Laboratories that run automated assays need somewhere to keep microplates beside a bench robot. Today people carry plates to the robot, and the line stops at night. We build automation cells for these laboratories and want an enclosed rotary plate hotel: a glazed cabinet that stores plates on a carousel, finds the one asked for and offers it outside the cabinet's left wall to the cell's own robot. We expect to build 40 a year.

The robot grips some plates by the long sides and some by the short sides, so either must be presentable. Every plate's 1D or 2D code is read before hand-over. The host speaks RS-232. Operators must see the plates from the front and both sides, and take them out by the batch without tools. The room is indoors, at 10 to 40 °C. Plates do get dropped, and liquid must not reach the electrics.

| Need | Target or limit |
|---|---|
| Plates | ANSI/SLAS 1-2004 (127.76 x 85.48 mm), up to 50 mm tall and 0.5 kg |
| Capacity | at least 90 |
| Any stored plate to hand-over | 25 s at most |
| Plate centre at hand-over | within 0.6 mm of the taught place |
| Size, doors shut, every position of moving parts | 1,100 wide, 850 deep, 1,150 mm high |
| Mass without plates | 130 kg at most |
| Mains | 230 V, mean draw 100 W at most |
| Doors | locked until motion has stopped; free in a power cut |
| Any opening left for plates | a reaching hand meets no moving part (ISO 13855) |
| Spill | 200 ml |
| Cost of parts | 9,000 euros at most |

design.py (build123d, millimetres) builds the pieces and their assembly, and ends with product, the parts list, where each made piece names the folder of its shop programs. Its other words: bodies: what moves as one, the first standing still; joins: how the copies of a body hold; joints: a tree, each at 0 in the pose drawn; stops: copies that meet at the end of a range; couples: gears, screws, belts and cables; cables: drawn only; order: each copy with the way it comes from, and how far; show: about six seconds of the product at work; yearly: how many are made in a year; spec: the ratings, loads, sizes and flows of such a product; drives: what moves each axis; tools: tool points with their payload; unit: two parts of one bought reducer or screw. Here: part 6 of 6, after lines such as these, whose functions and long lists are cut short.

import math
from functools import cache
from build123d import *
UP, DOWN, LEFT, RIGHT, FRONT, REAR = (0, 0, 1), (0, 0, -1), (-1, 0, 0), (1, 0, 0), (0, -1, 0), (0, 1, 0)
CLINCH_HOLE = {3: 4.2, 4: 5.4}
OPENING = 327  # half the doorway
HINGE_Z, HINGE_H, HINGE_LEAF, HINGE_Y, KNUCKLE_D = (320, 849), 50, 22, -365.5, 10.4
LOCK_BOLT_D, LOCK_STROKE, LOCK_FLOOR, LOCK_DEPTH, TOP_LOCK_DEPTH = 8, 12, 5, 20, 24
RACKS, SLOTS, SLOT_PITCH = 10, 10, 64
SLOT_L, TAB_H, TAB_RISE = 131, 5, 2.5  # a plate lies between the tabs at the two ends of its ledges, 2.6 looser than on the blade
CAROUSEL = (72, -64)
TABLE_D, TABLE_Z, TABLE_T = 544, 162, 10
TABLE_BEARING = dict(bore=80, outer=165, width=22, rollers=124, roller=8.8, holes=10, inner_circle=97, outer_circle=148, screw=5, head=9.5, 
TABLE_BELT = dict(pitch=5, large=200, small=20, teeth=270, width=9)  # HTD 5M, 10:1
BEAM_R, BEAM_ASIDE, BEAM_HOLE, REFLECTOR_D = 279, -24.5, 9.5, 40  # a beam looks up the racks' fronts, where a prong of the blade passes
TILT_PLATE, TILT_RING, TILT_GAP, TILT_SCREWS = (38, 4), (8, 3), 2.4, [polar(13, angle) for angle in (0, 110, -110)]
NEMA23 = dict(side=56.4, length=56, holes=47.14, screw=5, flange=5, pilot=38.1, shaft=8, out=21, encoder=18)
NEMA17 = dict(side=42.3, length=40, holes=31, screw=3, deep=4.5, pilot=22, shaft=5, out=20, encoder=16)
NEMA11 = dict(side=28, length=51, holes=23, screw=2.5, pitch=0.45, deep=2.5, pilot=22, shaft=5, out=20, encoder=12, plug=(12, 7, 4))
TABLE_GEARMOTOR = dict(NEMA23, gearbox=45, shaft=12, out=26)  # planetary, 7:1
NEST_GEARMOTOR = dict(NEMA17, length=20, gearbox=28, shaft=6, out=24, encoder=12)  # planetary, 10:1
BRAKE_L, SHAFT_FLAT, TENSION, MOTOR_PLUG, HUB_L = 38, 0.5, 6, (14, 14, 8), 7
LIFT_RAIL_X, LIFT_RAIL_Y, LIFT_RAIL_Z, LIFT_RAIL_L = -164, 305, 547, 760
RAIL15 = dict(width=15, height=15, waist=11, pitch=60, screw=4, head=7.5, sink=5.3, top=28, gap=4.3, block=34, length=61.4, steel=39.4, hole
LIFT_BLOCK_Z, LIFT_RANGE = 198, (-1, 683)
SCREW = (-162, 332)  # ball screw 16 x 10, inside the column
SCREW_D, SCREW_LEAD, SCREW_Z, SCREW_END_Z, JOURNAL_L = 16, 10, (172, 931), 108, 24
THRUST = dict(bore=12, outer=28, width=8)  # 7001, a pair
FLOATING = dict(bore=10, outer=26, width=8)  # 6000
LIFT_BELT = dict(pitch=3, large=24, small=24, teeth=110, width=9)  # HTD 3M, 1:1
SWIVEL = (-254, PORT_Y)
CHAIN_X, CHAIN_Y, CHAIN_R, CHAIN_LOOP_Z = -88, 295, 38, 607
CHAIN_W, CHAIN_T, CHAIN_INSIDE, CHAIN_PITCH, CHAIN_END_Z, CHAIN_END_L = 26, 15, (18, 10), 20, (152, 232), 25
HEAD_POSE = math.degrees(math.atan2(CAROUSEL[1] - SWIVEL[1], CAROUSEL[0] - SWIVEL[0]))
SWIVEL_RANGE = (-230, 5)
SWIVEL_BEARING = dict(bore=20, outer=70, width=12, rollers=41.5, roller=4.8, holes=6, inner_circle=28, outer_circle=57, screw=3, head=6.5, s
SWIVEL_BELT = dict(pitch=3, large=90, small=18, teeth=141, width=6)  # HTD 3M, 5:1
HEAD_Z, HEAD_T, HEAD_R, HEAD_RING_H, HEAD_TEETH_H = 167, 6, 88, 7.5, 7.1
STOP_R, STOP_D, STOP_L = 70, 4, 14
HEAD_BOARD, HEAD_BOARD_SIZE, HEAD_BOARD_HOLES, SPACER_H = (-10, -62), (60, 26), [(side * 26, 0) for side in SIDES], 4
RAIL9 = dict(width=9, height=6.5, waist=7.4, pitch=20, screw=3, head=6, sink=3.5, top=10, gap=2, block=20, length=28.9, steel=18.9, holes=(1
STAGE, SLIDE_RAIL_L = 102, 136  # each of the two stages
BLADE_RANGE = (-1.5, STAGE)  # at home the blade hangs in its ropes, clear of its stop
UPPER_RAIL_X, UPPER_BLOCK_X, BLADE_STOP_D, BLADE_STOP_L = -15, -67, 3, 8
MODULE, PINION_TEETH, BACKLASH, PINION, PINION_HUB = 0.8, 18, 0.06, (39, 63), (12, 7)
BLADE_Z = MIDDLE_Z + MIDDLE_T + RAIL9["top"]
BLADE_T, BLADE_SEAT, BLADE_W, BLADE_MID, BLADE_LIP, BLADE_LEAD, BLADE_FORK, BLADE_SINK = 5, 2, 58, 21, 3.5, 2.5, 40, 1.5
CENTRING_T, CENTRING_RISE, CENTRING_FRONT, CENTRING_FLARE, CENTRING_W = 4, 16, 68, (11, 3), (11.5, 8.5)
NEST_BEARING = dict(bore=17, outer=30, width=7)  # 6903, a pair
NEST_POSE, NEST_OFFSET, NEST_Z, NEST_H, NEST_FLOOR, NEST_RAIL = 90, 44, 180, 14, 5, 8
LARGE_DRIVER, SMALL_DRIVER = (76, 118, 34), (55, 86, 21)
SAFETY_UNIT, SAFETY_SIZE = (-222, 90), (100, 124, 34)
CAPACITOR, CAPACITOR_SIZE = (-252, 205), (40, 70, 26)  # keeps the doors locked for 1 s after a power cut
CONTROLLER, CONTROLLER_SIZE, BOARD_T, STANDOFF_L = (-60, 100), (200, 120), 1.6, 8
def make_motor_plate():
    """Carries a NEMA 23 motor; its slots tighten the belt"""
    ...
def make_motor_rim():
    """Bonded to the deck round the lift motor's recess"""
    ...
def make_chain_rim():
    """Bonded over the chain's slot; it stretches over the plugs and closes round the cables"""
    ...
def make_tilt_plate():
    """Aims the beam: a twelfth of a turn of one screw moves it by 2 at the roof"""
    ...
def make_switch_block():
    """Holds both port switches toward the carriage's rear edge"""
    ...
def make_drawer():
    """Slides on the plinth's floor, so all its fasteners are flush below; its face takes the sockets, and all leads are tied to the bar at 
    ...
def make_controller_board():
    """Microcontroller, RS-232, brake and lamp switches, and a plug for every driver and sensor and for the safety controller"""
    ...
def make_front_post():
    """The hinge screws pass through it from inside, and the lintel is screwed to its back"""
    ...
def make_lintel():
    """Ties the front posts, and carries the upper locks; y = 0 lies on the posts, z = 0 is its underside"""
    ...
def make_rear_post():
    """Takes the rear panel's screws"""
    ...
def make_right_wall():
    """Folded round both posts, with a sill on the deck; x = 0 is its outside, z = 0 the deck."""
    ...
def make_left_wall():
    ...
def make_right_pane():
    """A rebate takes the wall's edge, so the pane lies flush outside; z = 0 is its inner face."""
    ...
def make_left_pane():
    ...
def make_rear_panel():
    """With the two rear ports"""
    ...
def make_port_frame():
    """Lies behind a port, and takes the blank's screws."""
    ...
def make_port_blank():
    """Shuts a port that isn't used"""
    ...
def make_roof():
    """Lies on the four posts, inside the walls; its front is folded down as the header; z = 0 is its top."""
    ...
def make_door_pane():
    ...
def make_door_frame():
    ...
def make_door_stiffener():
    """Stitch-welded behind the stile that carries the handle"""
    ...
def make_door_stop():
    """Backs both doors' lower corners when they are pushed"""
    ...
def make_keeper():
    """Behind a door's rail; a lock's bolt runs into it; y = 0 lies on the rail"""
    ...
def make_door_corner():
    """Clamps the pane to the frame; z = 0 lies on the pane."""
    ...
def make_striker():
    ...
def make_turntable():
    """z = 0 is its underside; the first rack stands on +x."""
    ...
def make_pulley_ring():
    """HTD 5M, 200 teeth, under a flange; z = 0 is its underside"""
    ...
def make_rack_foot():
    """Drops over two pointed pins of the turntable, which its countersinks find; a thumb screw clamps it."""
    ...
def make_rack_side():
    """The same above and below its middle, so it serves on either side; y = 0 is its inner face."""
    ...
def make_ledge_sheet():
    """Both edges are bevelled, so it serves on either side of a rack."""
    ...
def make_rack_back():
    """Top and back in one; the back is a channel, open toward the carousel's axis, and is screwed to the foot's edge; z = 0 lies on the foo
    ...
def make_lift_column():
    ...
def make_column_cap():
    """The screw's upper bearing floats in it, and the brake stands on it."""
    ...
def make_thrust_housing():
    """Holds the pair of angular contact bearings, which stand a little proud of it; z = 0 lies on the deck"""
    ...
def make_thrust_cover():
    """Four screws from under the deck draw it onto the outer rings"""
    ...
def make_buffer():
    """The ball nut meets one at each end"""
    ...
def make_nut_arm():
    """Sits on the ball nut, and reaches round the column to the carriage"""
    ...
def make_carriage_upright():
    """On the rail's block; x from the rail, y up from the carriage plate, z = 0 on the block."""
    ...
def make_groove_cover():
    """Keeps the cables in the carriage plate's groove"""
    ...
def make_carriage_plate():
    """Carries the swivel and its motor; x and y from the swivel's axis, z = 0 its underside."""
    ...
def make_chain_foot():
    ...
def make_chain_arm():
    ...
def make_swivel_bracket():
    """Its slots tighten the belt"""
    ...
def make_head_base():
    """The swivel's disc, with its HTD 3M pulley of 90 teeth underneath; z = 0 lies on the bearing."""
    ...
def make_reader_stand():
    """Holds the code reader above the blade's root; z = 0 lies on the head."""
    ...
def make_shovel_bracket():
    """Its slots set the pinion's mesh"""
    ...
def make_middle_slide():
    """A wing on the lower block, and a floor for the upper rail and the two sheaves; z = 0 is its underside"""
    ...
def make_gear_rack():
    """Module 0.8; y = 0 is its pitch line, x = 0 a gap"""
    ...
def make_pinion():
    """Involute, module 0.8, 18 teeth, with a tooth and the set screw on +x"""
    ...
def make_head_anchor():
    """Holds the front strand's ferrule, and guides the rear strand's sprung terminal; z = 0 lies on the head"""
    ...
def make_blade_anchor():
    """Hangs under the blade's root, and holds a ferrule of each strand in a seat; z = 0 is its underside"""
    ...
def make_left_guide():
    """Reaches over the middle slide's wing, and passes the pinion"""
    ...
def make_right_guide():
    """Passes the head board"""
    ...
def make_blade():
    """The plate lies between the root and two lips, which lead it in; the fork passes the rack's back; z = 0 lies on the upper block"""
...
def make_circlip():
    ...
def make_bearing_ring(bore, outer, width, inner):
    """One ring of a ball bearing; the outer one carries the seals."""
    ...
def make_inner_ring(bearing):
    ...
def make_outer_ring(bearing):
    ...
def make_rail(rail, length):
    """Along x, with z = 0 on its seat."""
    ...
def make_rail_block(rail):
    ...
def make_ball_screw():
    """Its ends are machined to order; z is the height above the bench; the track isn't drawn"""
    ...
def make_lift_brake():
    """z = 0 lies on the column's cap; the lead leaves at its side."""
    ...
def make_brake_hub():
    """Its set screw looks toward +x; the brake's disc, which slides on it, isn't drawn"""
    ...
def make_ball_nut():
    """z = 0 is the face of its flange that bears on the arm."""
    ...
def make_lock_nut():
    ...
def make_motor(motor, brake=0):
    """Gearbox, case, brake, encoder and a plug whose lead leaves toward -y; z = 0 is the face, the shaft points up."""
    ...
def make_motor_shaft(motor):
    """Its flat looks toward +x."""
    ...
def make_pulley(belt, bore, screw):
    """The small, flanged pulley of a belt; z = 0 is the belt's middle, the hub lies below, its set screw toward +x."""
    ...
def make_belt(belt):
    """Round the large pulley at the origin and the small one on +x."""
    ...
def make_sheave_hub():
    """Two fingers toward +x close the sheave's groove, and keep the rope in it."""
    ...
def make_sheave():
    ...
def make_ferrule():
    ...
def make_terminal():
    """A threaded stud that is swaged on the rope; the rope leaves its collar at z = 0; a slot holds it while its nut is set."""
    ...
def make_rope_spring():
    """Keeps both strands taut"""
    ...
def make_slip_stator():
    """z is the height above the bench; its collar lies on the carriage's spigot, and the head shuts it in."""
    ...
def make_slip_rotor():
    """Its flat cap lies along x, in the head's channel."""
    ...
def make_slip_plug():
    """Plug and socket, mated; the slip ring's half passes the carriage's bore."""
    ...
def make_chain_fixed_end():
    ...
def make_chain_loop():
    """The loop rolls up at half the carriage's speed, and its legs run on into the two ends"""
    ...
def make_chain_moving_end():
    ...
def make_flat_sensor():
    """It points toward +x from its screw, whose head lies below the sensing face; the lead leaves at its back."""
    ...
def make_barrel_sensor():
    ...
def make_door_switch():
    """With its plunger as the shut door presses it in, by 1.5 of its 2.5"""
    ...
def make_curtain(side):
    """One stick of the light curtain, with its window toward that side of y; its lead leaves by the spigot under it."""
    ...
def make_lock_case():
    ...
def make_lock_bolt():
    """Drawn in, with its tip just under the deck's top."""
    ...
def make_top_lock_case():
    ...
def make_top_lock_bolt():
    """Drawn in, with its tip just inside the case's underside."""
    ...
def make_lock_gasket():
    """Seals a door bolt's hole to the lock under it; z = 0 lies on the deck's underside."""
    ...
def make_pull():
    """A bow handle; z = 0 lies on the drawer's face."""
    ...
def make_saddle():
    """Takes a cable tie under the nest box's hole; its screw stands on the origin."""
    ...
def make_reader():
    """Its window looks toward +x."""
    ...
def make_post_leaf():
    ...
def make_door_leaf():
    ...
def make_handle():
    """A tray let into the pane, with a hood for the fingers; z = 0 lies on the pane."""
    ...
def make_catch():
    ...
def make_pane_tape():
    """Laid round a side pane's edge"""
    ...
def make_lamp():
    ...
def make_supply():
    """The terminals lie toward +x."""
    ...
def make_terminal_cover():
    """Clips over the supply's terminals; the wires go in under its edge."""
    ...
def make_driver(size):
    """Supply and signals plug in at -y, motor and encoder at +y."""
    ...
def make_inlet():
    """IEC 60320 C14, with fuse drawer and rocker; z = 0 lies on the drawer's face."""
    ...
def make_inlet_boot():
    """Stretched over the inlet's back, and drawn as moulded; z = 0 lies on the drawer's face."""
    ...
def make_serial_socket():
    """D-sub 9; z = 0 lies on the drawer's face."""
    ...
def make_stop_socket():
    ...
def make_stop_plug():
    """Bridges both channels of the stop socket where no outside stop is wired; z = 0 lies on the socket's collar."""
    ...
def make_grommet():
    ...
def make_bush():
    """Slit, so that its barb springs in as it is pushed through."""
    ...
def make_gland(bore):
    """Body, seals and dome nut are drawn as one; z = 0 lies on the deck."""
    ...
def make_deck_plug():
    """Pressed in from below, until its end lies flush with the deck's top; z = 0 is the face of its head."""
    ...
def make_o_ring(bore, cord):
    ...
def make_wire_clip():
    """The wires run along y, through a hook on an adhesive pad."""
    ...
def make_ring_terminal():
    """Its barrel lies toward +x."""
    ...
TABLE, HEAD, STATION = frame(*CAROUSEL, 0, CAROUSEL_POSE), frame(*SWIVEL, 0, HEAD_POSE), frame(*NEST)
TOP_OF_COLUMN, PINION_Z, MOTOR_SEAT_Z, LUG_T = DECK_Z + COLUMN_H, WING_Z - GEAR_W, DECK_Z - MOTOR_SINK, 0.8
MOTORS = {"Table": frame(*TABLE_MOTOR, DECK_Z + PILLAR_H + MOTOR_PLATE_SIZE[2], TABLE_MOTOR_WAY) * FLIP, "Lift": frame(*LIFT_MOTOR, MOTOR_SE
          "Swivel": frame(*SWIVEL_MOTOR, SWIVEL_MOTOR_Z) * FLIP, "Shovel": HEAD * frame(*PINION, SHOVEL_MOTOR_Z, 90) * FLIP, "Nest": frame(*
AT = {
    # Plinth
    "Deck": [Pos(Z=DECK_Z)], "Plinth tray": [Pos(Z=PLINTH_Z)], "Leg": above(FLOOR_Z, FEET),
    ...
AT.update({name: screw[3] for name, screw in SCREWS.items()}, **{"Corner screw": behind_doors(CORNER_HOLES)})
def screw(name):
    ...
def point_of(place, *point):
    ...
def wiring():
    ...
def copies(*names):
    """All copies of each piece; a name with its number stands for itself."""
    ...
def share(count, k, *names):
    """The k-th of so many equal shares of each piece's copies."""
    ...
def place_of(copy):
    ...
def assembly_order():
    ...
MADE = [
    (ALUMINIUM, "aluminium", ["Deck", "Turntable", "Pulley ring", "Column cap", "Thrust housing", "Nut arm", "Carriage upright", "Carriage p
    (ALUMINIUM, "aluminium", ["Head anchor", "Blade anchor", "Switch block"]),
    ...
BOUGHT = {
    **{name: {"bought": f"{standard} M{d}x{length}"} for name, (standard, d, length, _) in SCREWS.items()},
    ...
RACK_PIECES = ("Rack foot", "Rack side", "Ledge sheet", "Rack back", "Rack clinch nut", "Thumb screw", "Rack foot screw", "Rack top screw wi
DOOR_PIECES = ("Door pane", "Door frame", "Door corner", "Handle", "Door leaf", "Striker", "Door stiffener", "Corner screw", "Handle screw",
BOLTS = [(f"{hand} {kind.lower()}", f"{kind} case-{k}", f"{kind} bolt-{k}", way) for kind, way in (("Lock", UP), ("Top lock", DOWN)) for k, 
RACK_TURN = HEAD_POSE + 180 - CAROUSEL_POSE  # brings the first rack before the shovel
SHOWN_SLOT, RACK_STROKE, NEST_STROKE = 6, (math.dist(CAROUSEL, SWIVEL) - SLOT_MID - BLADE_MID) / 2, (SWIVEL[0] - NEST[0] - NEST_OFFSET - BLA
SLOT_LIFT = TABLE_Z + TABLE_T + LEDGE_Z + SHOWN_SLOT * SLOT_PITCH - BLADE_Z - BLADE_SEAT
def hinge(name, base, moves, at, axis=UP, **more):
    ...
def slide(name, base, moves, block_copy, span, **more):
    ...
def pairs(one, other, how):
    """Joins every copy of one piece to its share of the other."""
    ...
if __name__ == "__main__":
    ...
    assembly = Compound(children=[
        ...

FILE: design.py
        *[at * make_clinch_nut(3, 6.3, 1.5) for at in AT["Hatch clinch nut"]],  # Hatch clinch nut
        *[at * make_grommet() for at in AT["Grommet"]],  # Grommet
        *[at * make_clinch_nut(4, 7.9, 2) for at in AT["Skirt clinch nut"]],  # Skirt clinch nut
        *[at * make_bush() for at in AT["Cable bush"]],  # Cable bush
        *[at * make_gland(6.5) for at in AT["Cable gland"]],  # Cable gland
        *[at * make_gland(7) for at in AT["Bundle gland"]],  # Bundle gland
        *[at * make_deck_plug() for at in AT["Deck plug"]],  # Deck plug
        *[at * make_motor_rim() for at in AT["Motor rim"]],  # Motor rim
        *[at * make_chain_rim() for at in AT["Chain rim"]],  # Chain rim
        *[at * make_drawer() for at in AT["Drawer"]],  # Drawer
        *[at * make_controller_board() for at in AT["Controller board"]],  # Controller board
        *[at * make_sleeve(3, CLINCH_HOLE[3], STANDOFF_L) for at in AT["Controller standoff"]],  # Controller standoff
        *[at * make_supply() for at in AT["Power supply"]],  # Power supply
        *[at * make_terminal_cover() for at in AT["Terminal cover"]],  # Terminal cover
        *[at * make_driver(LARGE_DRIVER) for at in AT["Large driver"]],  # Large driver
        *[at * make_driver(SMALL_DRIVER) for at in AT["Small driver"]],  # Small driver
        *[at * make_driver(SAFETY_SIZE) for at in AT["Safety controller"]],  # Safety controller
        *[at * make_driver(CAPACITOR_SIZE) for at in AT["Lock capacitor"]],  # Lock capacitor
        *[at * make_pull() for at in AT["Drawer pull"]],  # Drawer pull
        *[at * make_runner() for at in AT["Drawer runner"]],  # Drawer runner
        *[at * make_clinch_nut(4, 7.9, 2) for at in AT["Runner clinch nut"]],  # Runner clinch nut
        *[at * make_pin(3, 8, 0.1) for at in AT["Driver stud"]],  # Driver stud
        *[at * make_nut(3, 5.5, 2.4) for at in AT["Driver nut"]],  # Driver nut
        *[at * make_inlet() for at in AT["Mains inlet"]],  # Mains inlet
        *[at * make_inlet_boot() for at in AT["Inlet boot"]],  # Inlet boot
        *[at * make_clinch_nut(3, 6.3, 1.5) for at in AT["Inlet clinch nut"]],  # Inlet clinch nut
        *[at * make_serial_socket() for at in AT["Serial socket"]],  # Serial socket
        *[at * make_jack_post() for at in AT["Jack post"]],  # Jack post
        *[at * make_nut(3, 5.5, 2.4) for at in AT["Jack post nut"]],  # Jack post nut
        *[at * make_stop_socket() for at in AT["Stop socket"]],  # Stop socket
        *[at * make_nut(12, 14, 2.5) for at in AT["Stop socket nut"]],  # Stop socket nut
        *[at * make_stop_plug() for at in AT["Stop plug"]],  # Stop plug
        *[at * make_pin(4, 12, 0.1) for at in AT["Earth stud"]],  # Earth stud
        *[at * make_sleeve(4.3, 8, LUG_T) for at in AT["Earth washer"]],  # Earth washer
        *[at * make_ring_terminal() for at in AT["Earth terminal"]],  # Earth terminal
        *[at * make_nut(4, 7, 3.2) for at in AT["Earth nut"]],  # Earth nut
        *[at * make_clinch_nut(3, 6.3, 1.5) for at in AT["Port clinch nut"]],  # Port clinch nut
        *[at * make_clinch_nut(3, 6.3, 1.5) for at in AT["Catch clinch nut"]],  # Catch clinch nut
        *[at * make_front_post() for at in AT["Front post"]],  # Front post
        *[at * make_rear_post() for at in AT["Rear post"]],  # Rear post
        *[at * make_lintel() for at in AT["Lintel"]],  # Lintel
        *[at * make_left_wall() for at in AT["Left wall"]],  # Left wall
        *[at * make_right_wall() for at in AT["Right wall"]],  # Right wall
        *[at * make_rear_panel() for at in AT["Rear panel"]],  # Rear panel
        *[at * make_roof() for at in AT["Roof"]],  # Roof
        *[at * make_left_pane() for at in AT["Left pane"]],  # Left pane
        *[at * make_right_pane() for at in AT["Right pane"]],  # Right pane
        *[at * make_weld_stud() for at in AT["Pane stud"]],  # Pane stud
        *[at * make_pane_clip() for at in AT["Pane clip"]],  # Pane clip
        *[at * make_nut(4, 7, 3.2) for at in AT["Pane nut"]],  # Pane nut
        *[at * make_pane_tape() for at in AT["Pane tape"]],  # Pane tape
        *[at * make_port_frame() for at in AT["Port frame"]],  # Port frame
        *[at * make_port_blank() for at in AT["Port blank"]],  # Port blank
        *[at * make_catch() for at in AT["Catch"]],  # Catch
        *[at * make_lamp() for at in AT["Lamp"]],  # Lamp
        *[at * make_door_switch() for at in AT["Door switch"]],  # Door switch
        *[at * make_nut(6, 10, 3.2) for at in AT["Door switch nut"]],  # Door switch nut
        *[at * make_wire_clip() for at in AT["Roof clip"]],  # Roof clip
        *[at * make_wire_clip() for at in AT["Post clip"]],  # Post clip
        *[at * make_wire_clip() for at in AT["Lintel clip"]],  # Lintel clip
        *[at * make_wire_clip() for at in AT["Column clip"]],  # Column clip
        *[at * make_door_stop() for at in AT["Door stop"]],  # Door stop
        *[at * make_lock_gasket() for at in AT["Lock gasket"]],  # Lock gasket
        *[at * make_lock_case() for at in AT["Lock case"]],  # Lock case
        *[at * make_lock_bolt() for at in AT["Lock bolt"]],  # Lock bolt
        *[at * make_top_lock_case() for at in AT["Top lock case"]],  # Top lock case
        *[at * make_top_lock_bolt() for at in AT["Top lock bolt"]],  # Top lock bolt
        *[at * make_curtain(1) for at in AT["Curtain sender"]],  # Curtain sender
        *[at * make_curtain(-1) for at in AT["Curtain receiver"]],  # Curtain receiver
        *[at * make_switch_block() for at in AT["Switch block"]],  # Switch block
        *[at * make_tilt_plate() for at in AT["Tilt plate"]],  # Tilt plate
        *[at * make_o_ring(*TILT_RING) for at in AT["Tilt ring"]],  # Tilt ring
        *[at * make_barrel_sensor() for at in AT["Beam sensor"]],  # Beam sensor
        *[at * make_nut(8, 13, 4) for at in AT["Beam sensor nut"]],  # Beam sensor nut
        *[at * make_pin(REFLECTOR_D, 3, 0.2) for at in AT["Reflector"]],  # Reflector
        *[at * make_door_pane() for at in AT["Door pane"]],  # Door pane
        *[at * make_door_frame() for at in AT["Door frame"]],  # Door frame
        *[at * make_door_corner() for at in AT["Door corner"]],  # Door corner
        *[at * make_handle() for at in AT["Handle"]],  # Handle
        *[at * make_post_leaf() for at in AT["Post leaf"]],  # Post leaf
        *[at * make_door_leaf() for at in AT["Door leaf"]],  # Door leaf
        *[at * make_striker() for at in AT["Striker"]],  # Striker
        *[at * make_door_stiffener() for at in AT["Door stiffener"]],  # Door stiffener
        *[at * make_keeper() for at in AT["Keeper"]],  # Keeper
        *[at * make_keeper() for at in AT["Coded keeper"]],  # Coded keeper
        *[at * make_inner_ring(TABLE_BEARING) for at in AT["Table inner ring"]],  # Table inner ring
        *[at * make_outer_ring(TABLE_BEARING) for at in AT["Table outer ring"]],  # Table outer ring
        *[at * make_turntable() for at in AT["Turntable"]],  # Turntable
        *[at * make_pulley_ring() for at in AT["Pulley ring"]],  # Pulley ring
        *[at * make_rack_pin(diamond=False) for at in AT["Rack pin"]],  # Rack pin
        *[at * make_rack_pin(diamond=True) for at in AT["Diamond pin"]],  # Diamond pin
        *[at * make_motor(TABLE_GEARMOTOR, BRAKE_L) for at in AT["Table motor"]],  # Table motor
        *[at * make_motor_shaft(TABLE_GEARMOTOR) for at in AT["Table motor shaft"]],  # Table motor shaft
        *[at * make_pulley(TABLE_BELT, TABLE_GEARMOTOR["shaft"], 4) for at in AT["Table pulley"]],  # Table pulley
        *[at * make_belt(TABLE_BELT) for at in AT["Table belt"]],  # Table belt
        *[at * make_motor_plate() for at in AT["Motor plate"]],  # Motor plate
        *[at * make_pillar() for at in AT["Pillar"]],  # Pillar
        *[at * make_barrel_sensor() for at in AT["Table switch"]],  # Table switch
        *[at * make_nut(8, 13, 4) for at in AT["Table switch nut"]],  # Table switch nut
        *[at * make_clinch_nut(4, 7.9, 2) for at in AT["Rack clinch nut"]],  # Rack clinch nut
        *[at * make_thumb_screw() for at in AT["Thumb screw"]],  # Thumb screw
        *[at * make_rack_foot() for at in AT["Rack foot"]],  # Rack foot
        *[at * make_rack_back() for at in AT["Rack back"]],  # Rack back
        *[at * make_rack_side() for at in AT["Rack side"]],  # Rack side
        *[at * make_ledge_sheet() for at in AT["Ledge sheet"]],  # Ledge sheet
        *[at * make_lift_column() for at in AT["Lift column"]],  # Lift column
        *[at * make_column_cap() for at in AT["Column cap"]],  # Column cap
        *[at * make_rail(RAIL15, LIFT_RAIL_L) for at in AT["Lift rail"]],  # Lift rail
        *[at * make_rail_block(RAIL15) for at in AT["Lift block"]],  # Lift block
        *[at * make_thrust_housing() for at in AT["Thrust housing"]],  # Thrust housing
        *[at * make_thrust_cover() for at in AT["Thrust cover"]],  # Thrust cover
        *[at * make_buffer() for at in AT["Buffer"]],  # Buffer
        *[at * make_bearing_ring(**THRUST, inner=True) for at in AT["Thrust inner ring"]],  # Thrust inner ring
        *[at * make_bearing_ring(**THRUST, inner=False) for at in AT["Thrust outer ring"]],  # Thrust outer ring
        *[at * make_lock_nut() for at in AT["Lock nut"]],  # Lock nut
        *[at * make_bearing_ring(**FLOATING, inner=True) for at in AT["Top inner ring"]],  # Top inner ring
        *[at * make_bearing_ring(**FLOATING, inner=False) for at in AT["Top outer ring"]],  # Top outer ring
        *[at * make_circlip() for at in AT["Circlip"]],  # Circlip
        *[at * make_lift_brake() for at in AT["Lift brake"]],  # Lift brake
        *[at * make_brake_hub() for at in AT["Brake hub"]],  # Brake hub
        *[at * make_ball_screw() for at in AT["Ball screw"]],  # Ball screw
        *[at * make_ball_nut() for at in AT["Ball nut"]],  # Ball nut
        *[at * make_pulley(LIFT_BELT, FLOATING["bore"], 4) for at in AT["Screw pulley"]],  # Screw pulley
        *[at * make_motor(NEMA23) for at in AT["Lift motor"]],  # Lift motor
        *[at * make_motor_shaft(NEMA23) for at in AT["Lift motor shaft"]],  # Lift motor shaft
        *[at * make_pulley(LIFT_BELT, NEMA23["shaft"], 4) for at in AT["Lift pulley"]],  # Lift pulley
        *[at * make_belt(LIFT_BELT) for at in AT["Lift belt"]],  # Lift belt
        *[at * make_chain_fixed_end() for at in AT["Chain fixed end"]],  # Chain fixed end
        *[at * make_chain_loop() for at in AT["Chain loop"]],  # Chain loop
        *[at * make_chain_moving_end() for at in AT["Chain moving end"]],  # Chain moving end
        *[at * make_chain_foot() for at in AT["Chain foot"]],  # Chain foot
        *[at * make_chain_arm() for at in AT["Chain arm"]],  # Chain arm
        *[at * make_clinch_nut(3, 6.3, 1.5) for at in AT["Chain clinch nut"]],  # Chain clinch nut
        *[at * make_groove_cover() for at in AT["Groove cover"]],  # Groove cover
        *[at * make_nut(4, 7, 3.2) for at in AT["Lift flag nut"]],  # Lift flag nut
        *[at * make_nut_arm() for at in AT["Nut arm"]],  # Nut arm
        *[at * make_carriage_upright() for at in AT["Carriage upright"]],  # Carriage upright
        *[at * make_carriage_plate() for at in AT["Carriage plate"]],  # Carriage plate
        *[at * make_pin(STOP_D, STOP_L, 0.4) for at in AT["Swivel stop"]],  # Swivel stop
        *[at * make_swivel_bracket() for at in AT["Swivel bracket"]],  # Swivel bracket
        *[at * make_motor(NEMA17) for at in AT["Swivel motor"]],  # Swivel motor
        *[at * make_motor_shaft(NEMA17) for at in AT["Swivel motor shaft"]],  # Swivel motor shaft
        *[at * make_pulley(SWIVEL_BELT, NEMA17["shaft"], 3) for at in AT["Swivel pulley"]],  # Swivel pulley
        *[at * make_belt(SWIVEL_BELT) for at in AT["Swivel belt"]],  # Swivel belt
        *[at * make_inner_ring(SWIVEL_BEARING) for at in AT["Swivel inner ring"]],  # Swivel inner ring
        *[at * make_outer_ring(SWIVEL_BEARING) for at in AT["Swivel outer ring"]],  # Swivel outer ring
        *[at * make_slip_stator() for at in AT["Slip ring stator"]],  # Slip ring stator
        *[at * make_slip_rotor() for at in AT["Slip ring rotor"]],  # Slip ring rotor
        *[at * make_slip_plug() for at in AT["Slip ring plug"]],  # Slip ring plug
        *[at * make_head_base() for at in AT["Head base"]],  # Head base
        *[at * make_pin(STOP_D, STOP_L, 0.4) for at in AT["Head pin"]],  # Head pin
        *[at * make_pin(STOP_D, STOP_L, 0.4) for at in AT["Slide stop"]],  # Slide stop
        *[at * make_reader_stand() for at in AT["Reader stand"]],  # Reader stand
        *[at * make_reader() for at in AT["Code reader"]],  # Code reader
        *[at * make_head_board() for at in AT["Head board"]],  # Head board
        *[at * make_sleeve(3.2, 6, SPACER_H) for at in AT["Board spacer"]],  # Board spacer
        *[at * make_shovel_bracket() for at in AT["Shovel bracket"]],  # Shovel bracket
        *[at * make_motor(NEMA11) for at in AT["Shovel motor"]],  # Shovel motor

        *[at * make_motor_shaft(NEMA11) for at in AT["Shovel motor shaft"]],  # Shovel motor shaft
        *[at * make_pinion() for at in AT["Pinion"]],  # Pinion
        *[at * make_rail(RAIL9, SLIDE_RAIL_L) for at in AT["Slide rail"]],  # Slide rail
        *[at * make_rail_block(RAIL9) for at in AT["Slide block"]],  # Slide block
        *[at * make_middle_slide() for at in AT["Middle slide"]],  # Middle slide
        *[at * make_gear_rack() for at in AT["Gear rack"]],  # Gear rack
        *[at * make_blade() for at in AT["Blade"]],  # Blade
        *[at * make_pin(BLADE_STOP_D, BLADE_STOP_L, 0.3) for at in AT["Blade stop"]],  # Blade stop
        *[at * make_head_anchor() for at in AT["Head anchor"]],  # Head anchor
        *[at * make_blade_anchor() for at in AT["Blade anchor"]],  # Blade anchor
        *[at * make_ferrule() for at in AT["Rope ferrule"]],  # Rope ferrule
        *[at * make_terminal() for at in AT["Rope terminal"]],  # Rope terminal
        *[at * make_rope_spring() for at in AT["Rope spring"]],  # Rope spring
        *[at * make_nylon_nut() for at in AT["Rope nut"]],  # Rope nut
        *[at * make_left_guide() for at in AT["Left guide"]],  # Left guide
        *[at * make_right_guide() for at in AT["Right guide"]],  # Right guide
        *[at * make_sleeve(3.2, 6, CENTRING_RISE) for at in AT["Guide spacer"]],  # Guide spacer
        *[at * make_sheave_hub() for at in AT["Sheave hub"]],  # Sheave hub
        *[at * make_sheave() for at in AT["Sheave"]],  # Sheave
        *[at * make_nest_root() for at in AT["Nest root"]],  # Nest root
        *[at * make_sleeve(4.3, 9, 0.8) for at in AT["Wing washer"]],  # Wing washer
        *[at * make_nest_arm() for at in AT["Nest arm"]],  # Nest arm
        *[at * make_nest_cover() for at in AT["Nest cover"]],  # Nest cover
        *[at * make_nest_lid() for at in AT["Nest lid"]],  # Nest lid
        *[at * make_saddle() for at in AT["Tie saddle"]],  # Tie saddle
        *[at * make_clinch_nut(3, 6.3, 1.5) for at in AT["Saddle clinch nut"]],  # Saddle clinch nut
        *[at * make_bearing_ring(**NEST_BEARING, inner=True) for at in AT["Nest inner ring"]],  # Nest inner ring
        *[at * make_bearing_ring(**NEST_BEARING, inner=False) for at in AT["Nest outer ring"]],  # Nest outer ring
        *[at * make_motor(NEST_GEARMOTOR) for at in AT["Nest motor"]],  # Nest motor
        *[at * make_motor_shaft(NEST_GEARMOTOR) for at in AT["Nest motor shaft"]],  # Nest motor shaft
        *[at * make_nest_post() for at in AT["Nest post"]],  # Nest post
        *[at * make_pin(3, 20, 0.3) for at in AT["Flag pin"]],  # Flag pin
        *[at * make_nest_tray() for at in AT["Nest tray"]],  # Nest tray
        *[at * make_tall_guide() for at in AT["Tall guide"]],  # Tall guide
        *[at * make_nest_guide() for at in AT["Nest guide"]],  # Nest guide
        *[at * make_flat_sensor() for at in AT["Limit switch"]],  # Limit switch
        *[at * make_flat_sensor() for at in AT["Swivel switch"]],  # Swivel switch
        *[at * make_flat_sensor() for at in AT["Shovel switch"]],  # Shovel switch
        *[at * make_flat_sensor() for at in AT["Plate eye"]],  # Plate eye
        *[at * make_flat_sensor() for at in AT["Nest switch"]],  # Nest switch
        *[at * make_flat_sensor() for at in AT["Nest eye"]],  # Nest eye
        *[at * make_flat_sensor() for at in AT["Port switch"]],  # Port switch
        *[at * screw("Leg screw") for at in AT["Leg screw"]],  # Leg screw
        *[at * screw("Post screw") for at in AT["Post screw"]],  # Post screw
        *[at * screw("Roof screw") for at in AT["Roof screw"]],  # Roof screw
        *[at * screw("Sill screw") for at in AT["Sill screw"]],  # Sill screw
        *[at * screw("Rear screw") for at in AT["Rear screw"]],  # Rear screw
        *[at * screw("Blank screw") for at in AT["Blank screw"]],  # Blank screw
        *[at * screw("Catch screw") for at in AT["Catch screw"]],  # Catch screw
        *[at * screw("Post leaf screw") for at in AT["Post leaf screw"]],  # Post leaf screw
        *[at * screw("Door leaf screw") for at in AT["Door leaf screw"]],  # Door leaf screw
        *[at * screw("Handle screw") for at in AT["Handle screw"]],  # Handle screw
        *[at * screw("Light board screw") for at in AT["Light board screw"]],  # Light board screw
        *[at * screw("Door stop screw") for at in AT["Door stop screw"]],  # Door stop screw
        *[at * screw("Keeper screw with thread lock") for at in AT["Keeper screw with thread lock"]],  # Keeper screw with thread lock
        *[at * screw("Lock screw") for at in AT["Lock screw"]],  # Lock screw
        *[at * screw("Top lock screw") for at in AT["Top lock screw"]],  # Top lock screw
        *[at * screw("Lintel screw") for at in AT["Lintel screw"]],  # Lintel screw
        *[at * screw("Switch block screw") for at in AT["Switch block screw"]],  # Switch block screw
        *[at * screw("Tilt screw with thread lock") for at in AT["Tilt screw with thread lock"]],  # Tilt screw with thread lock
        *[at * screw("Curtain screw") for at in AT["Curtain screw"]],  # Curtain screw
        *[at * screw("Pull screw") for at in AT["Pull screw"]],  # Pull screw
        *[at * screw("Hatch screw") for at in AT["Hatch screw"]],  # Hatch screw
        *[at * screw("Drawer screw") for at in AT["Drawer screw"]],  # Drawer screw
        *[at * screw("Controller screw") for at in AT["Controller screw"]],  # Controller screw
        *[at * screw("Supply screw") for at in AT["Supply screw"]],  # Supply screw
        *[at * screw("Inlet screw") for at in AT["Inlet screw"]],  # Inlet screw
        *[at * screw("Earth screw") for at in AT["Earth screw"]],  # Earth screw
        *[at * screw("Table inner screw") for at in AT["Table inner screw"]],  # Table inner screw
        *[at * screw("Table outer screw") for at in AT["Table outer screw"]],  # Table outer screw
        *[at * screw("Ring screw") for at in AT["Ring screw"]],  # Ring screw
        *[at * screw("Table target") for at in AT["Table target"]],  # Table target
        *[at * screw("Table motor screw") for at in AT["Table motor screw"]],  # Table motor screw
        *[at * screw("Motor plate screw") for at in AT["Motor plate screw"]],  # Motor plate screw
        *[at * screw("Table set screw") for at in AT["Table set screw"]],  # Table set screw
        *[at * screw("Rack foot screw") for at in AT["Rack foot screw"]],  # Rack foot screw
        *[at * screw("Rack top screw with thread lock") for at in AT["Rack top screw with thread lock"]],  # Rack top screw with thread lock
        *[at * screw("Rack back screw with thread lock") for at in AT["Rack back screw with thread lock"]],  # Rack back screw with thread lock
        *[at * screw("Column screw") for at in AT["Column screw"]],  # Column screw
        *[at * screw("Cap screw") for at in AT["Cap screw"]],  # Cap screw
        *[at * screw("Brake screw") for at in AT["Brake screw"]],  # Brake screw
        *[at * screw("Brake set screw") for at in AT["Brake set screw"]],  # Brake set screw
        *[at * screw("Lift rail screw") for at in AT["Lift rail screw"]],  # Lift rail screw
        *[at * screw("Housing screw") for at in AT["Housing screw"]],  # Housing screw
        *[at * screw("Lift motor screw") for at in AT["Lift motor screw"]],  # Lift motor screw
        *[at * screw("Lift set screw") for at in AT["Lift set screw"]],  # Lift set screw
        *[at * screw("Ball nut screw") for at in AT["Ball nut screw"]],  # Ball nut screw
        *[at * screw("Lift block screw") for at in AT["Lift block screw"]],  # Lift block screw
        *[at * screw("Nut arm screw") for at in AT["Nut arm screw"]],  # Nut arm screw
        *[at * screw("Upright screw") for at in AT["Upright screw"]],  # Upright screw
        *[at * screw("Chain foot screw") for at in AT["Chain foot screw"]],  # Chain foot screw
        *[at * screw("Chain arm screw") for at in AT["Chain arm screw"]],  # Chain arm screw
        *[at * screw("Chain end screw") for at in AT["Chain end screw"]],  # Chain end screw
        *[at * screw("Lift flag") for at in AT["Lift flag"]],  # Lift flag
        *[at * screw("Groove cover screw") for at in AT["Groove cover screw"]],  # Groove cover screw
        *[at * screw("Swivel target") for at in AT["Swivel target"]],  # Swivel target
        *[at * screw("Shovel target") for at in AT["Shovel target"]],  # Shovel target
        *[at * screw("Swivel inner screw") for at in AT["Swivel inner screw"]],  # Swivel inner screw
        *[at * screw("Swivel outer screw") for at in AT["Swivel outer screw"]],  # Swivel outer screw
        *[at * screw("Swivel foot screw") for at in AT["Swivel foot screw"]],  # Swivel foot screw
        *[at * screw("Swivel motor screw") for at in AT["Swivel motor screw"]],  # Swivel motor screw
        *[at * screw("Swivel set screw") for at in AT["Swivel set screw"]],  # Swivel set screw
        *[at * screw("Lower rail screw") for at in AT["Lower rail screw"]],  # Lower rail screw
        *[at * screw("Upper rail screw") for at in AT["Upper rail screw"]],  # Upper rail screw
        *[at * screw("Wing screw") for at in AT["Wing screw"]],  # Wing screw
        *[at * screw("Blade screw") for at in AT["Blade screw"]],  # Blade screw
        *[at * screw("Gear rack screw") for at in AT["Gear rack screw"]],  # Gear rack screw
        *[at * screw("Sheave screw") for at in AT["Sheave screw"]],  # Sheave screw
        *[at * screw("Head anchor screw") for at in AT["Head anchor screw"]],  # Head anchor screw
        *[at * screw("Blade anchor screw") for at in AT["Blade anchor screw"]],  # Blade anchor screw
        *[at * screw("Centring screw") for at in AT["Centring screw"]],  # Centring screw
        *[at * screw("Shovel foot screw") for at in AT["Shovel foot screw"]],  # Shovel foot screw
        *[at * screw("Shovel motor screw") for at in AT["Shovel motor screw"]],  # Shovel motor screw
        *[at * screw("Pinion set screw") for at in AT["Pinion set screw"]],  # Pinion set screw
        *[at * screw("Stand screw") for at in AT["Stand screw"]],  # Stand screw
        *[at * screw("Reader screw") for at in AT["Reader screw"]],  # Reader screw
        *[at * screw("Head board screw") for at in AT["Head board screw"]],  # Head board screw
        *[at * screw("Root screw") for at in AT["Root screw"]],  # Root screw
        *[at * screw("Root wing screw") for at in AT["Root wing screw"]],  # Root wing screw
        *[at * screw("Nest arm screw") for at in AT["Nest arm screw"]],  # Nest arm screw
        *[at * screw("Nest motor screw") for at in AT["Nest motor screw"]],  # Nest motor screw
        *[at * screw("Box screw") for at in AT["Box screw"]],  # Box screw
        *[at * screw("Saddle screw") for at in AT["Saddle screw"]],  # Saddle screw
        *[at * screw("Nest set screw") for at in AT["Nest set screw"]],  # Nest set screw
        *[at * screw("Tray screw") for at in AT["Tray screw"]],  # Tray screw
        *[at * screw("Guide screw") for at in AT["Guide screw"]],  # Guide screw
        *[at * screw("Tall guide screw") for at in AT["Tall guide screw"]],  # Tall guide screw
        *[at * screw("Sensor screw") for at in AT["Sensor screw"]],  # Sensor screw
        *[at * make_tapping_screw() for at in AT["Corner screw"]],  # Corner screw
    ])

product = {
    "name": "Enclosed rotary plate hotel",
    "yearly": 40,
    "pieces": {**{name: {"folder": name.lower().replace(" ", "_"), "material": material, "finish": finish} for material, finish, names in MADE for name in names}, **BOUGHT},
    "bodies": {
        "frame": ["Deck-1"],
        "table": copies("Turntable", "Table inner ring", "Pulley ring", "Rack pin", "Diamond pin", "Table inner screw", "Ring screw", "Table target", *RACK_PIECES),
        "table rotor": copies("Table motor shaft", "Table pulley", "Table set screw"),
        "lift screw": copies("Ball screw", "Screw pulley", "Lift set screw-2", "Thrust inner ring", "Lock nut", "Top inner ring", "Circlip", "Brake hub", "Brake set screw"),
        "lift rotor": copies("Lift motor shaft", "Lift pulley", "Lift set screw-1"),
        "carriage": copies("Carriage plate", "Carriage upright", "Nut arm", "Ball nut", "Lift block", "Chain arm", "Chain moving end", "Swivel stop", "Swivel bracket", "Swivel motor", "Swivel belt", "Swivel inner ring", "Swivel switch",
                           "Ball nut screw", "Lift block screw", "Nut arm screw", "Upright screw", "Chain arm screw", "Chain end screw-3", "Chain end screw-4", "Swivel inner screw", "Swivel foot screw", "Swivel motor screw", "Sensor screw-2",
                           "Chain clinch nut-3", "Chain clinch nut-4", "Groove cover", "Groove cover screw", "Lift flag", "Lift flag nut", "Slip ring stator", "Slip ring plug"),
        "chain loop": copies("Chain loop"),
        "swivel rotor": copies("Swivel motor shaft", "Swivel pulley", "Swivel set screw"),
        "head": copies("Head base", "Swivel outer ring", "Head pin", "Slide stop", "Reader stand", "Code reader", "Head board", "Board spacer", "Shovel bracket", "Shovel motor", "Slide rail-1", "Shovel switch", "Plate eye",
                       "Slip ring rotor", "Head anchor", "Rope ferrule-3", "Rope terminal", "Rope spring", "Rope nut", "Left guide", "Right guide", "Guide spacer",
                       "Swivel outer screw", "Lower rail screw", "Head anchor screw", "Centring screw", "Shovel foot screw", "Shovel motor screw", "Stand screw", "Reader screw", "Head board screw", "Sensor screw-3", "Sensor screw-4", "Swivel target"),
        "shovel rotor": copies("Shovel motor shaft", "Pinion", "Pinion set screw"),
        "middle": copies("Middle slide", "Slide block-1", "Slide rail-2", "Gear rack", "Sheave hub", "Upper rail screw", "Wing screw", "Gear rack screw", "Sheave screw", "Shovel target", "Blade stop"),
        "rear sheave": ["Sheave-1"],
        "front sheave": ["Sheave-2"],
        "blade": copies("Blade", "Slide block-2", "Blade anchor", "Rope ferrule-1", "Rope ferrule-2", "Blade screw", "Blade anchor screw"),
        "nest": copies("Nest tray", "Nest post", "Nest inner ring", "Nest motor shaft", "Flag pin", "Tall guide", "Nest guide", "Nest set screw", "Tray screw", "Guide screw", "Tall guide screw"),
        "left door": share(2, 0, *DOOR_PIECES),
        "right door": share(2, 1, *DOOR_PIECES),
        **{name.replace("lock", "bolt"): [bolt] for name, _, bolt, _ in BOLTS},
    },
    "joins": [
        *pairs("Ledge sheet", "Rack side", "weld"), *[[nut, share(RACKS, k // 8, "Rack side")[k % 2], "press"] for k, nut in enumerate(copies("Rack clinch nut"))],
        *pairs("Rack pin", "Turntable", "press"), *pairs("Diamond pin", "Turntable", "press"),
        ["Port frame-1", "Left wall-1", "weld"], ["Port frame-2", "Right wall-1", "weld"], ["Port frame-3", "Rear panel-1", "weld"], ["Port frame-4", "Rear panel-1", "weld"],
        *[join for k, name in enumerate(("Left", "Right")) for join in ([f"Pane tape-{k + 1}", f"{name} wall-1", "glue"], [f"{name} pane-1", f"Pane tape-{k + 1}", "glue"])],
        *[[stud, f"{name} wall-1", "weld"] for k, name in enumerate(("Left", "Right")) for stud in share(2, k, "Pane stud")], ["Lamp-1", "Roof-1", "glue"], ["Reflector-1", "Roof-1", "glue"],
        *pairs("Door stiffener", "Door frame", "weld"),  # stitches of 15, 100 apart, on each side in turn
        *pairs("Striker", "Door pane", "glue"), *pairs("Roof clip", "Roof", "glue"), *pairs("Post clip", "Front post", "glue"), *pairs("Lintel clip", "Lintel", "glue"), *pairs("Column clip", "Lift column", "glue"),
        *pairs("Panel tape", "Plinth tray", "glue"), *pairs("Panel tape", "Status panel", "glue"), *pairs("Light bar", "Status panel", "glue"), *pairs("Light pipe", "Status panel", "glue"),
        *[[copy, "Plinth tray-1", "press"] for copy in copies("Light standoff", "Earth stud-3", "Skirt clinch nut", "Hatch clinch nut")],
        *[[copy, "Drawer-1", "press"] for copy in copies("Controller standoff", "Driver stud", "Earth stud-1", "Earth stud-2", "Inlet clinch nut", "Runner clinch nut")],
        *[[nut, bracket, "press"] for k, bracket in enumerate(copies("Chain foot", "Chain arm")) for nut in share(2, k, "Chain clinch nut")],
        *pairs("Port clinch nut", "Port frame", "press"), *pairs("Catch clinch nut", "Roof", "press"), *pairs("Saddle clinch nut", "Nest cover", "press"),
        *pairs("Motor rim", "Deck", "glue"), *pairs("Chain rim", "Deck", "glue"), *pairs("Deck plug", "Deck", "press"), *pairs("Inlet boot", "Mains inlet", "press"), *pairs("Cable bush", "Nest arm", "snap"),
        *pairs("Nest inner ring", "Nest post", "press"), *pairs("Nest outer ring", "Nest arm", "glue"),  # retaining compound
        *pairs("Slip ring rotor", "Head base", "glue"),  # soft silicone, which lets it follow its own bearing; the slip ring comes off with the head
        ["Buffer-1", "Thrust cover-1", "glue"], ["Buffer-2", "Column cap-1", "glue"], ["Top inner ring-1", "Ball screw-1", "press"],
        *pairs("Swivel stop", "Carriage plate", "press"), *pairs("Head pin", "Head base", "press"), *pairs("Slide stop", "Head base", "press"), *pairs("Blade stop", "Middle slide", "press"), *pairs("Flag pin", "Nest post", "press"),
    ],
    "joints": [
        hinge("carousel", "frame", "table", (*CAROUSEL, TABLE_Z - 9)),
        hinge("table rotor", "frame", "table rotor", MOTORS["Table"].position),
        slide("lift", "frame", "carriage", "Lift block-1", LIFT_RANGE),
        hinge("lift screw", "frame", "lift screw", (*SCREW, SCREW_Z[0] - THRUST["width"])),
        hinge("lift rotor", "frame", "lift rotor", MOTORS["Lift"].position),
        # The chain bends link by link; this slide only carries its loop
        {"name": "chain loop", "type": "slide", "on": "frame", "moves": "chain loop", "at": [CHAIN_X, CHAIN_Y - CHAIN_R, CHAIN_LOOP_Z - CHAIN_PITCH], "axis": list(UP), "range": [end / 2 for end in LIFT_RANGE]},
        hinge("swivel", "carriage", "head", (*SWIVEL, HEAD_Z - 6), range=list(SWIVEL_RANGE)),
        hinge("swivel rotor", "carriage", "swivel rotor", MOTORS["Swivel"].position),
        slide("shovel", "head", "middle", "Slide block-1", (0, STAGE), after={"carousel": RACK_TURN}),
        hinge("shovel rotor", "head", "shovel rotor", MOTORS["Shovel"].position),
        slide("blade", "middle", "blade", "Slide block-2", BLADE_RANGE),
        hinge("rear sheave", "middle", "rear sheave", AT["Sheave"][0].position),
        hinge("front sheave", "middle", "front sheave", AT["Sheave"][1].position),
        hinge("nest", "frame", "nest", MOTORS["Nest"].position, range=[-180, 90]),
        *[hinge(name, "frame", name, (side * OPENING, HINGE_Y, HINGE_Z[0]), (0, 0, side), range=[0, 180], holds_by=[f"Catch-{k}", f"Striker-{k}"]) for k, name, side in ((1, "left door", -1), (2, "right door", 1))],
        *[{"name": name, "type": "slide", "on": "frame", "moves": name.replace("lock", "bolt"), "at": list(place_of(bolt).position), "axis": list(way), "range": [0, LOCK_STROKE]} for name, _, bolt, way in BOLTS],
    ],
    "stops": [
        *[{"joint": "lift", "at": end, "between": ["Ball nut-1", buffer]} for end, buffer in zip(LIFT_RANGE, copies("Buffer"))],
        *[{"joint": "swivel", "at": end, "between": ["Head pin-1", pin]} for end, pin in zip(SWIVEL_RANGE, copies("Swivel stop"))],
        *[{"joint": "shovel", "at": end, "between": ["Slide block-1", pin]} for end, pin in zip((0, STAGE), copies("Slide stop"))],
        *[{"joint": "blade", "at": end, "between": ["Slide block-2", pin]} for end, pin in zip(BLADE_RANGE, copies("Blade stop"))],
        *[{"joint": name, "at": 0, "between": [f"Striker-{k}", f"Catch-{k}"]} for k, name in ((1, "left door"), (2, "right door"))],
        *[{"joint": name, "at": 180, "between": [f"Door leaf-{k}", f"Post leaf-{k}"]} for k, name in ((1, "left door"), (3, "right door"))],
    ],
    "couples": [
        {"follows": "table rotor", "drive": "carousel", "between": ["Table pulley-1", "Pulley ring-1"], "belt": "Table belt-1"},
        {"follows": "lift screw", "drive": "lift", "ratio": -360 / SCREW_LEAD, "between": ["Ball screw-1", "Ball nut-1"], "unit": True},
        {"follows": "lift rotor", "drive": "lift screw", "between": ["Lift pulley-1", "Screw pulley-1"], "belt": "Lift belt-1"},
        {"follows": "swivel rotor", "drive": "swivel", "between": ["Swivel pulley-1", "Head base-1"], "belt": "Swivel belt-1"},
        {"follows": "shovel rotor", "drive": "shovel", "ratio": 360 / (math.pi * MODULE * PINION_TEETH), "between": ["Pinion-1", "Gear rack-1"]},
        {"follows": "blade", "drive": "shovel", "ratio": 1, "cable": True},  # the wire rope
        {"follows": "chain loop", "drive": "lift", "ratio": 0.5, "cable": True},  # the chain's own links take its loop along
    ],
    "drives": [
        {"joint": "carousel", "by": ["Table motor-1", "Table motor shaft-1"], "rated": 10, "peak": 20, "speed": 90, "brake": True},  # 70:1; the driver limits the current
        {"joint": "lift", "by": ["Lift motor-1", "Lift motor shaft-1"], "rated": 150, "peak": 400, "speed": 200, "brake": True},
        {"joint": "swivel", "by": ["Swivel motor-1", "Swivel motor shaft-1"], "rated": 1, "peak": 2, "speed": 90},
        {"joint": "shovel", "by": ["Shovel motor-1", "Shovel motor shaft-1"], "rated": 8, "peak": 16, "speed": 100},
        {"joint": "nest", "by": ["Nest motor-1", "Nest motor shaft-1"], "rated": 0.6, "peak": 1.1, "speed": 90},
        *[{"joint": name, "by": [case, bolt], "rated": 3, "peak": 5, "speed": 100} for name, case, bolt, _ in BOLTS],
    ],
    "tools": [{"on": "Blade-1", "at": list(point_of(HEAD, BLADE_MID, 0, BLADE_Z + BLADE_SEAT)), "payload_kg": 0.5}],
    # Mains, 100 to 240 V, 2 A: inlet with fuse and switch, to the supply. Its earth goes to a stud of its own on the bare drawer; a second stud bonds supply, deck and tray.
    # 24 V, 6.5 A, from the supply to the controller; there, behind an 8 A fuse: the five drivers, which stay fed, so their encoders keep count with the doors open.
    # 24 V, behind a 3 A fuse: sensors, lamp, light board, head board and the safety controller, which feeds both brakes, the four locks, the port switches and the light curtain.
    # 5 V, 1 A, from the controller's converter: microcontroller and RS-232. The head board makes its own 5 V for the code reader.
    # The safety controller has 18 inputs in use, all of 24 V: both channels of the stop socket, of each coded top lock and of the curtain's two fields; each lower bolt's contact,
    # each door switch and each port switch; the button's break contact, and the request to unlock, which the controller holds at 24 V by a resistor and pulls low to ask.
    # It has 10 outputs in use: two safe-torque-off lines each for handler, carousel and nest, the lift's brake, "shut", and one for each door's two locks (0.6 A to throw, one door after the other).
    # The carousel's brake hangs on its own torque line. The nest, which is outside, answers only to stop socket and button.
    # A door's switch only says when to throw its bolts. Handler and carousel have torque while both top locks read their keepers and all four bolts are home.
    # The bolts are let go 1 s after the torque is off, when asked or after any stop, wherever the shovel stands. In a power cut the request to unlock falls low by itself.
    # The capacitor then feeds the safety controller's logic and its lock outputs for that 1 s, and the springs draw the bolts.
    # All other outputs are fed apart, straight from the 24 V, so the brakes drop at once; the carousel's stops a full table in 0.25 s.
    # The port is always open, and the curtain is a trip behind it. Any broken beam takes the carousel's torque. The lower field, under the slides, always stops the handler too;
    # the upper one does unless both port switches, which must change within 0.5 s of each other, see the carriage standing in the port.
    # Over its lowest 165 mm, until the head has passed the port's top, the lift creeps at 50 mm/s and presses with 140 N at most, its own weight included.
    # That is its driver's lower current limit. The higher one holds only while the controller raises the full-force line, so a reset or a broken wire leaves the lower.
    # Each driver has an enable line of its own. Dropping it clears the alarm of an axis that was blocked, or stopped in mid-move.
    # Table and lift motors, 2.8 A with encoder: the large drivers, by 6 mm cables. The brakes on table motor and lift screw, 0.25 A each: a switch each on the controller, by cables of 3.5 and 2.5 mm.
    # Swivel motor, 1.7 A, nest motor, 1 A, shovel motor, 0.67 A, each with encoder: the small drivers, through the chain and the grommet.
    # Table, lift, swivel and nest sensors, the beam and the button's make contact: an input and a cable each. While a plate or the blade cuts the beam, the carousel stands and the lift makes only its pick.
    # Code reader, shovel switch and plate eye: the head board. Its cable and the shovel motor's part at the plug under the groove cover, and end on each side of the slip ring, 6 and 8 ways.
    # The last two are the strands of the wire rope that moves the blade.
    "cables": wiring(),
    "order": assembly_order(),
    "show": [
        {"move": {name: LOCK_STROKE for name, *_ in BOLTS}, "seconds": 0.2},
        {"move": {"carousel": RACK_TURN + 5 * 360 / RACKS, "lift": SLOT_LIFT - 5, "nest": -NEST_POSE}, "seconds": 2},
        {"move": {"shovel": RACK_STROKE}, "seconds": 0.8},
        {"move": {"lift": SLOT_LIFT + TAB_RISE + 2}, "seconds": 0.3},
        {"move": {"shovel": 0}, "seconds": 0.8},
        {"move": {"lift": 10, "swivel": -180 - HEAD_POSE}, "seconds": 2},
        {"move": {"shovel": NEST_STROKE}, "seconds": 0.7},
        {"move": {"lift": 0}, "seconds": 0.3},
        {"move": {"shovel": 0}, "seconds": 0.7},
        {"move": {"nest": 0}, "seconds": 1},
    ],
    "spec": {"size": [None, None, 1030], "grams": 105000, "volts": 230, "watts": 100},
}
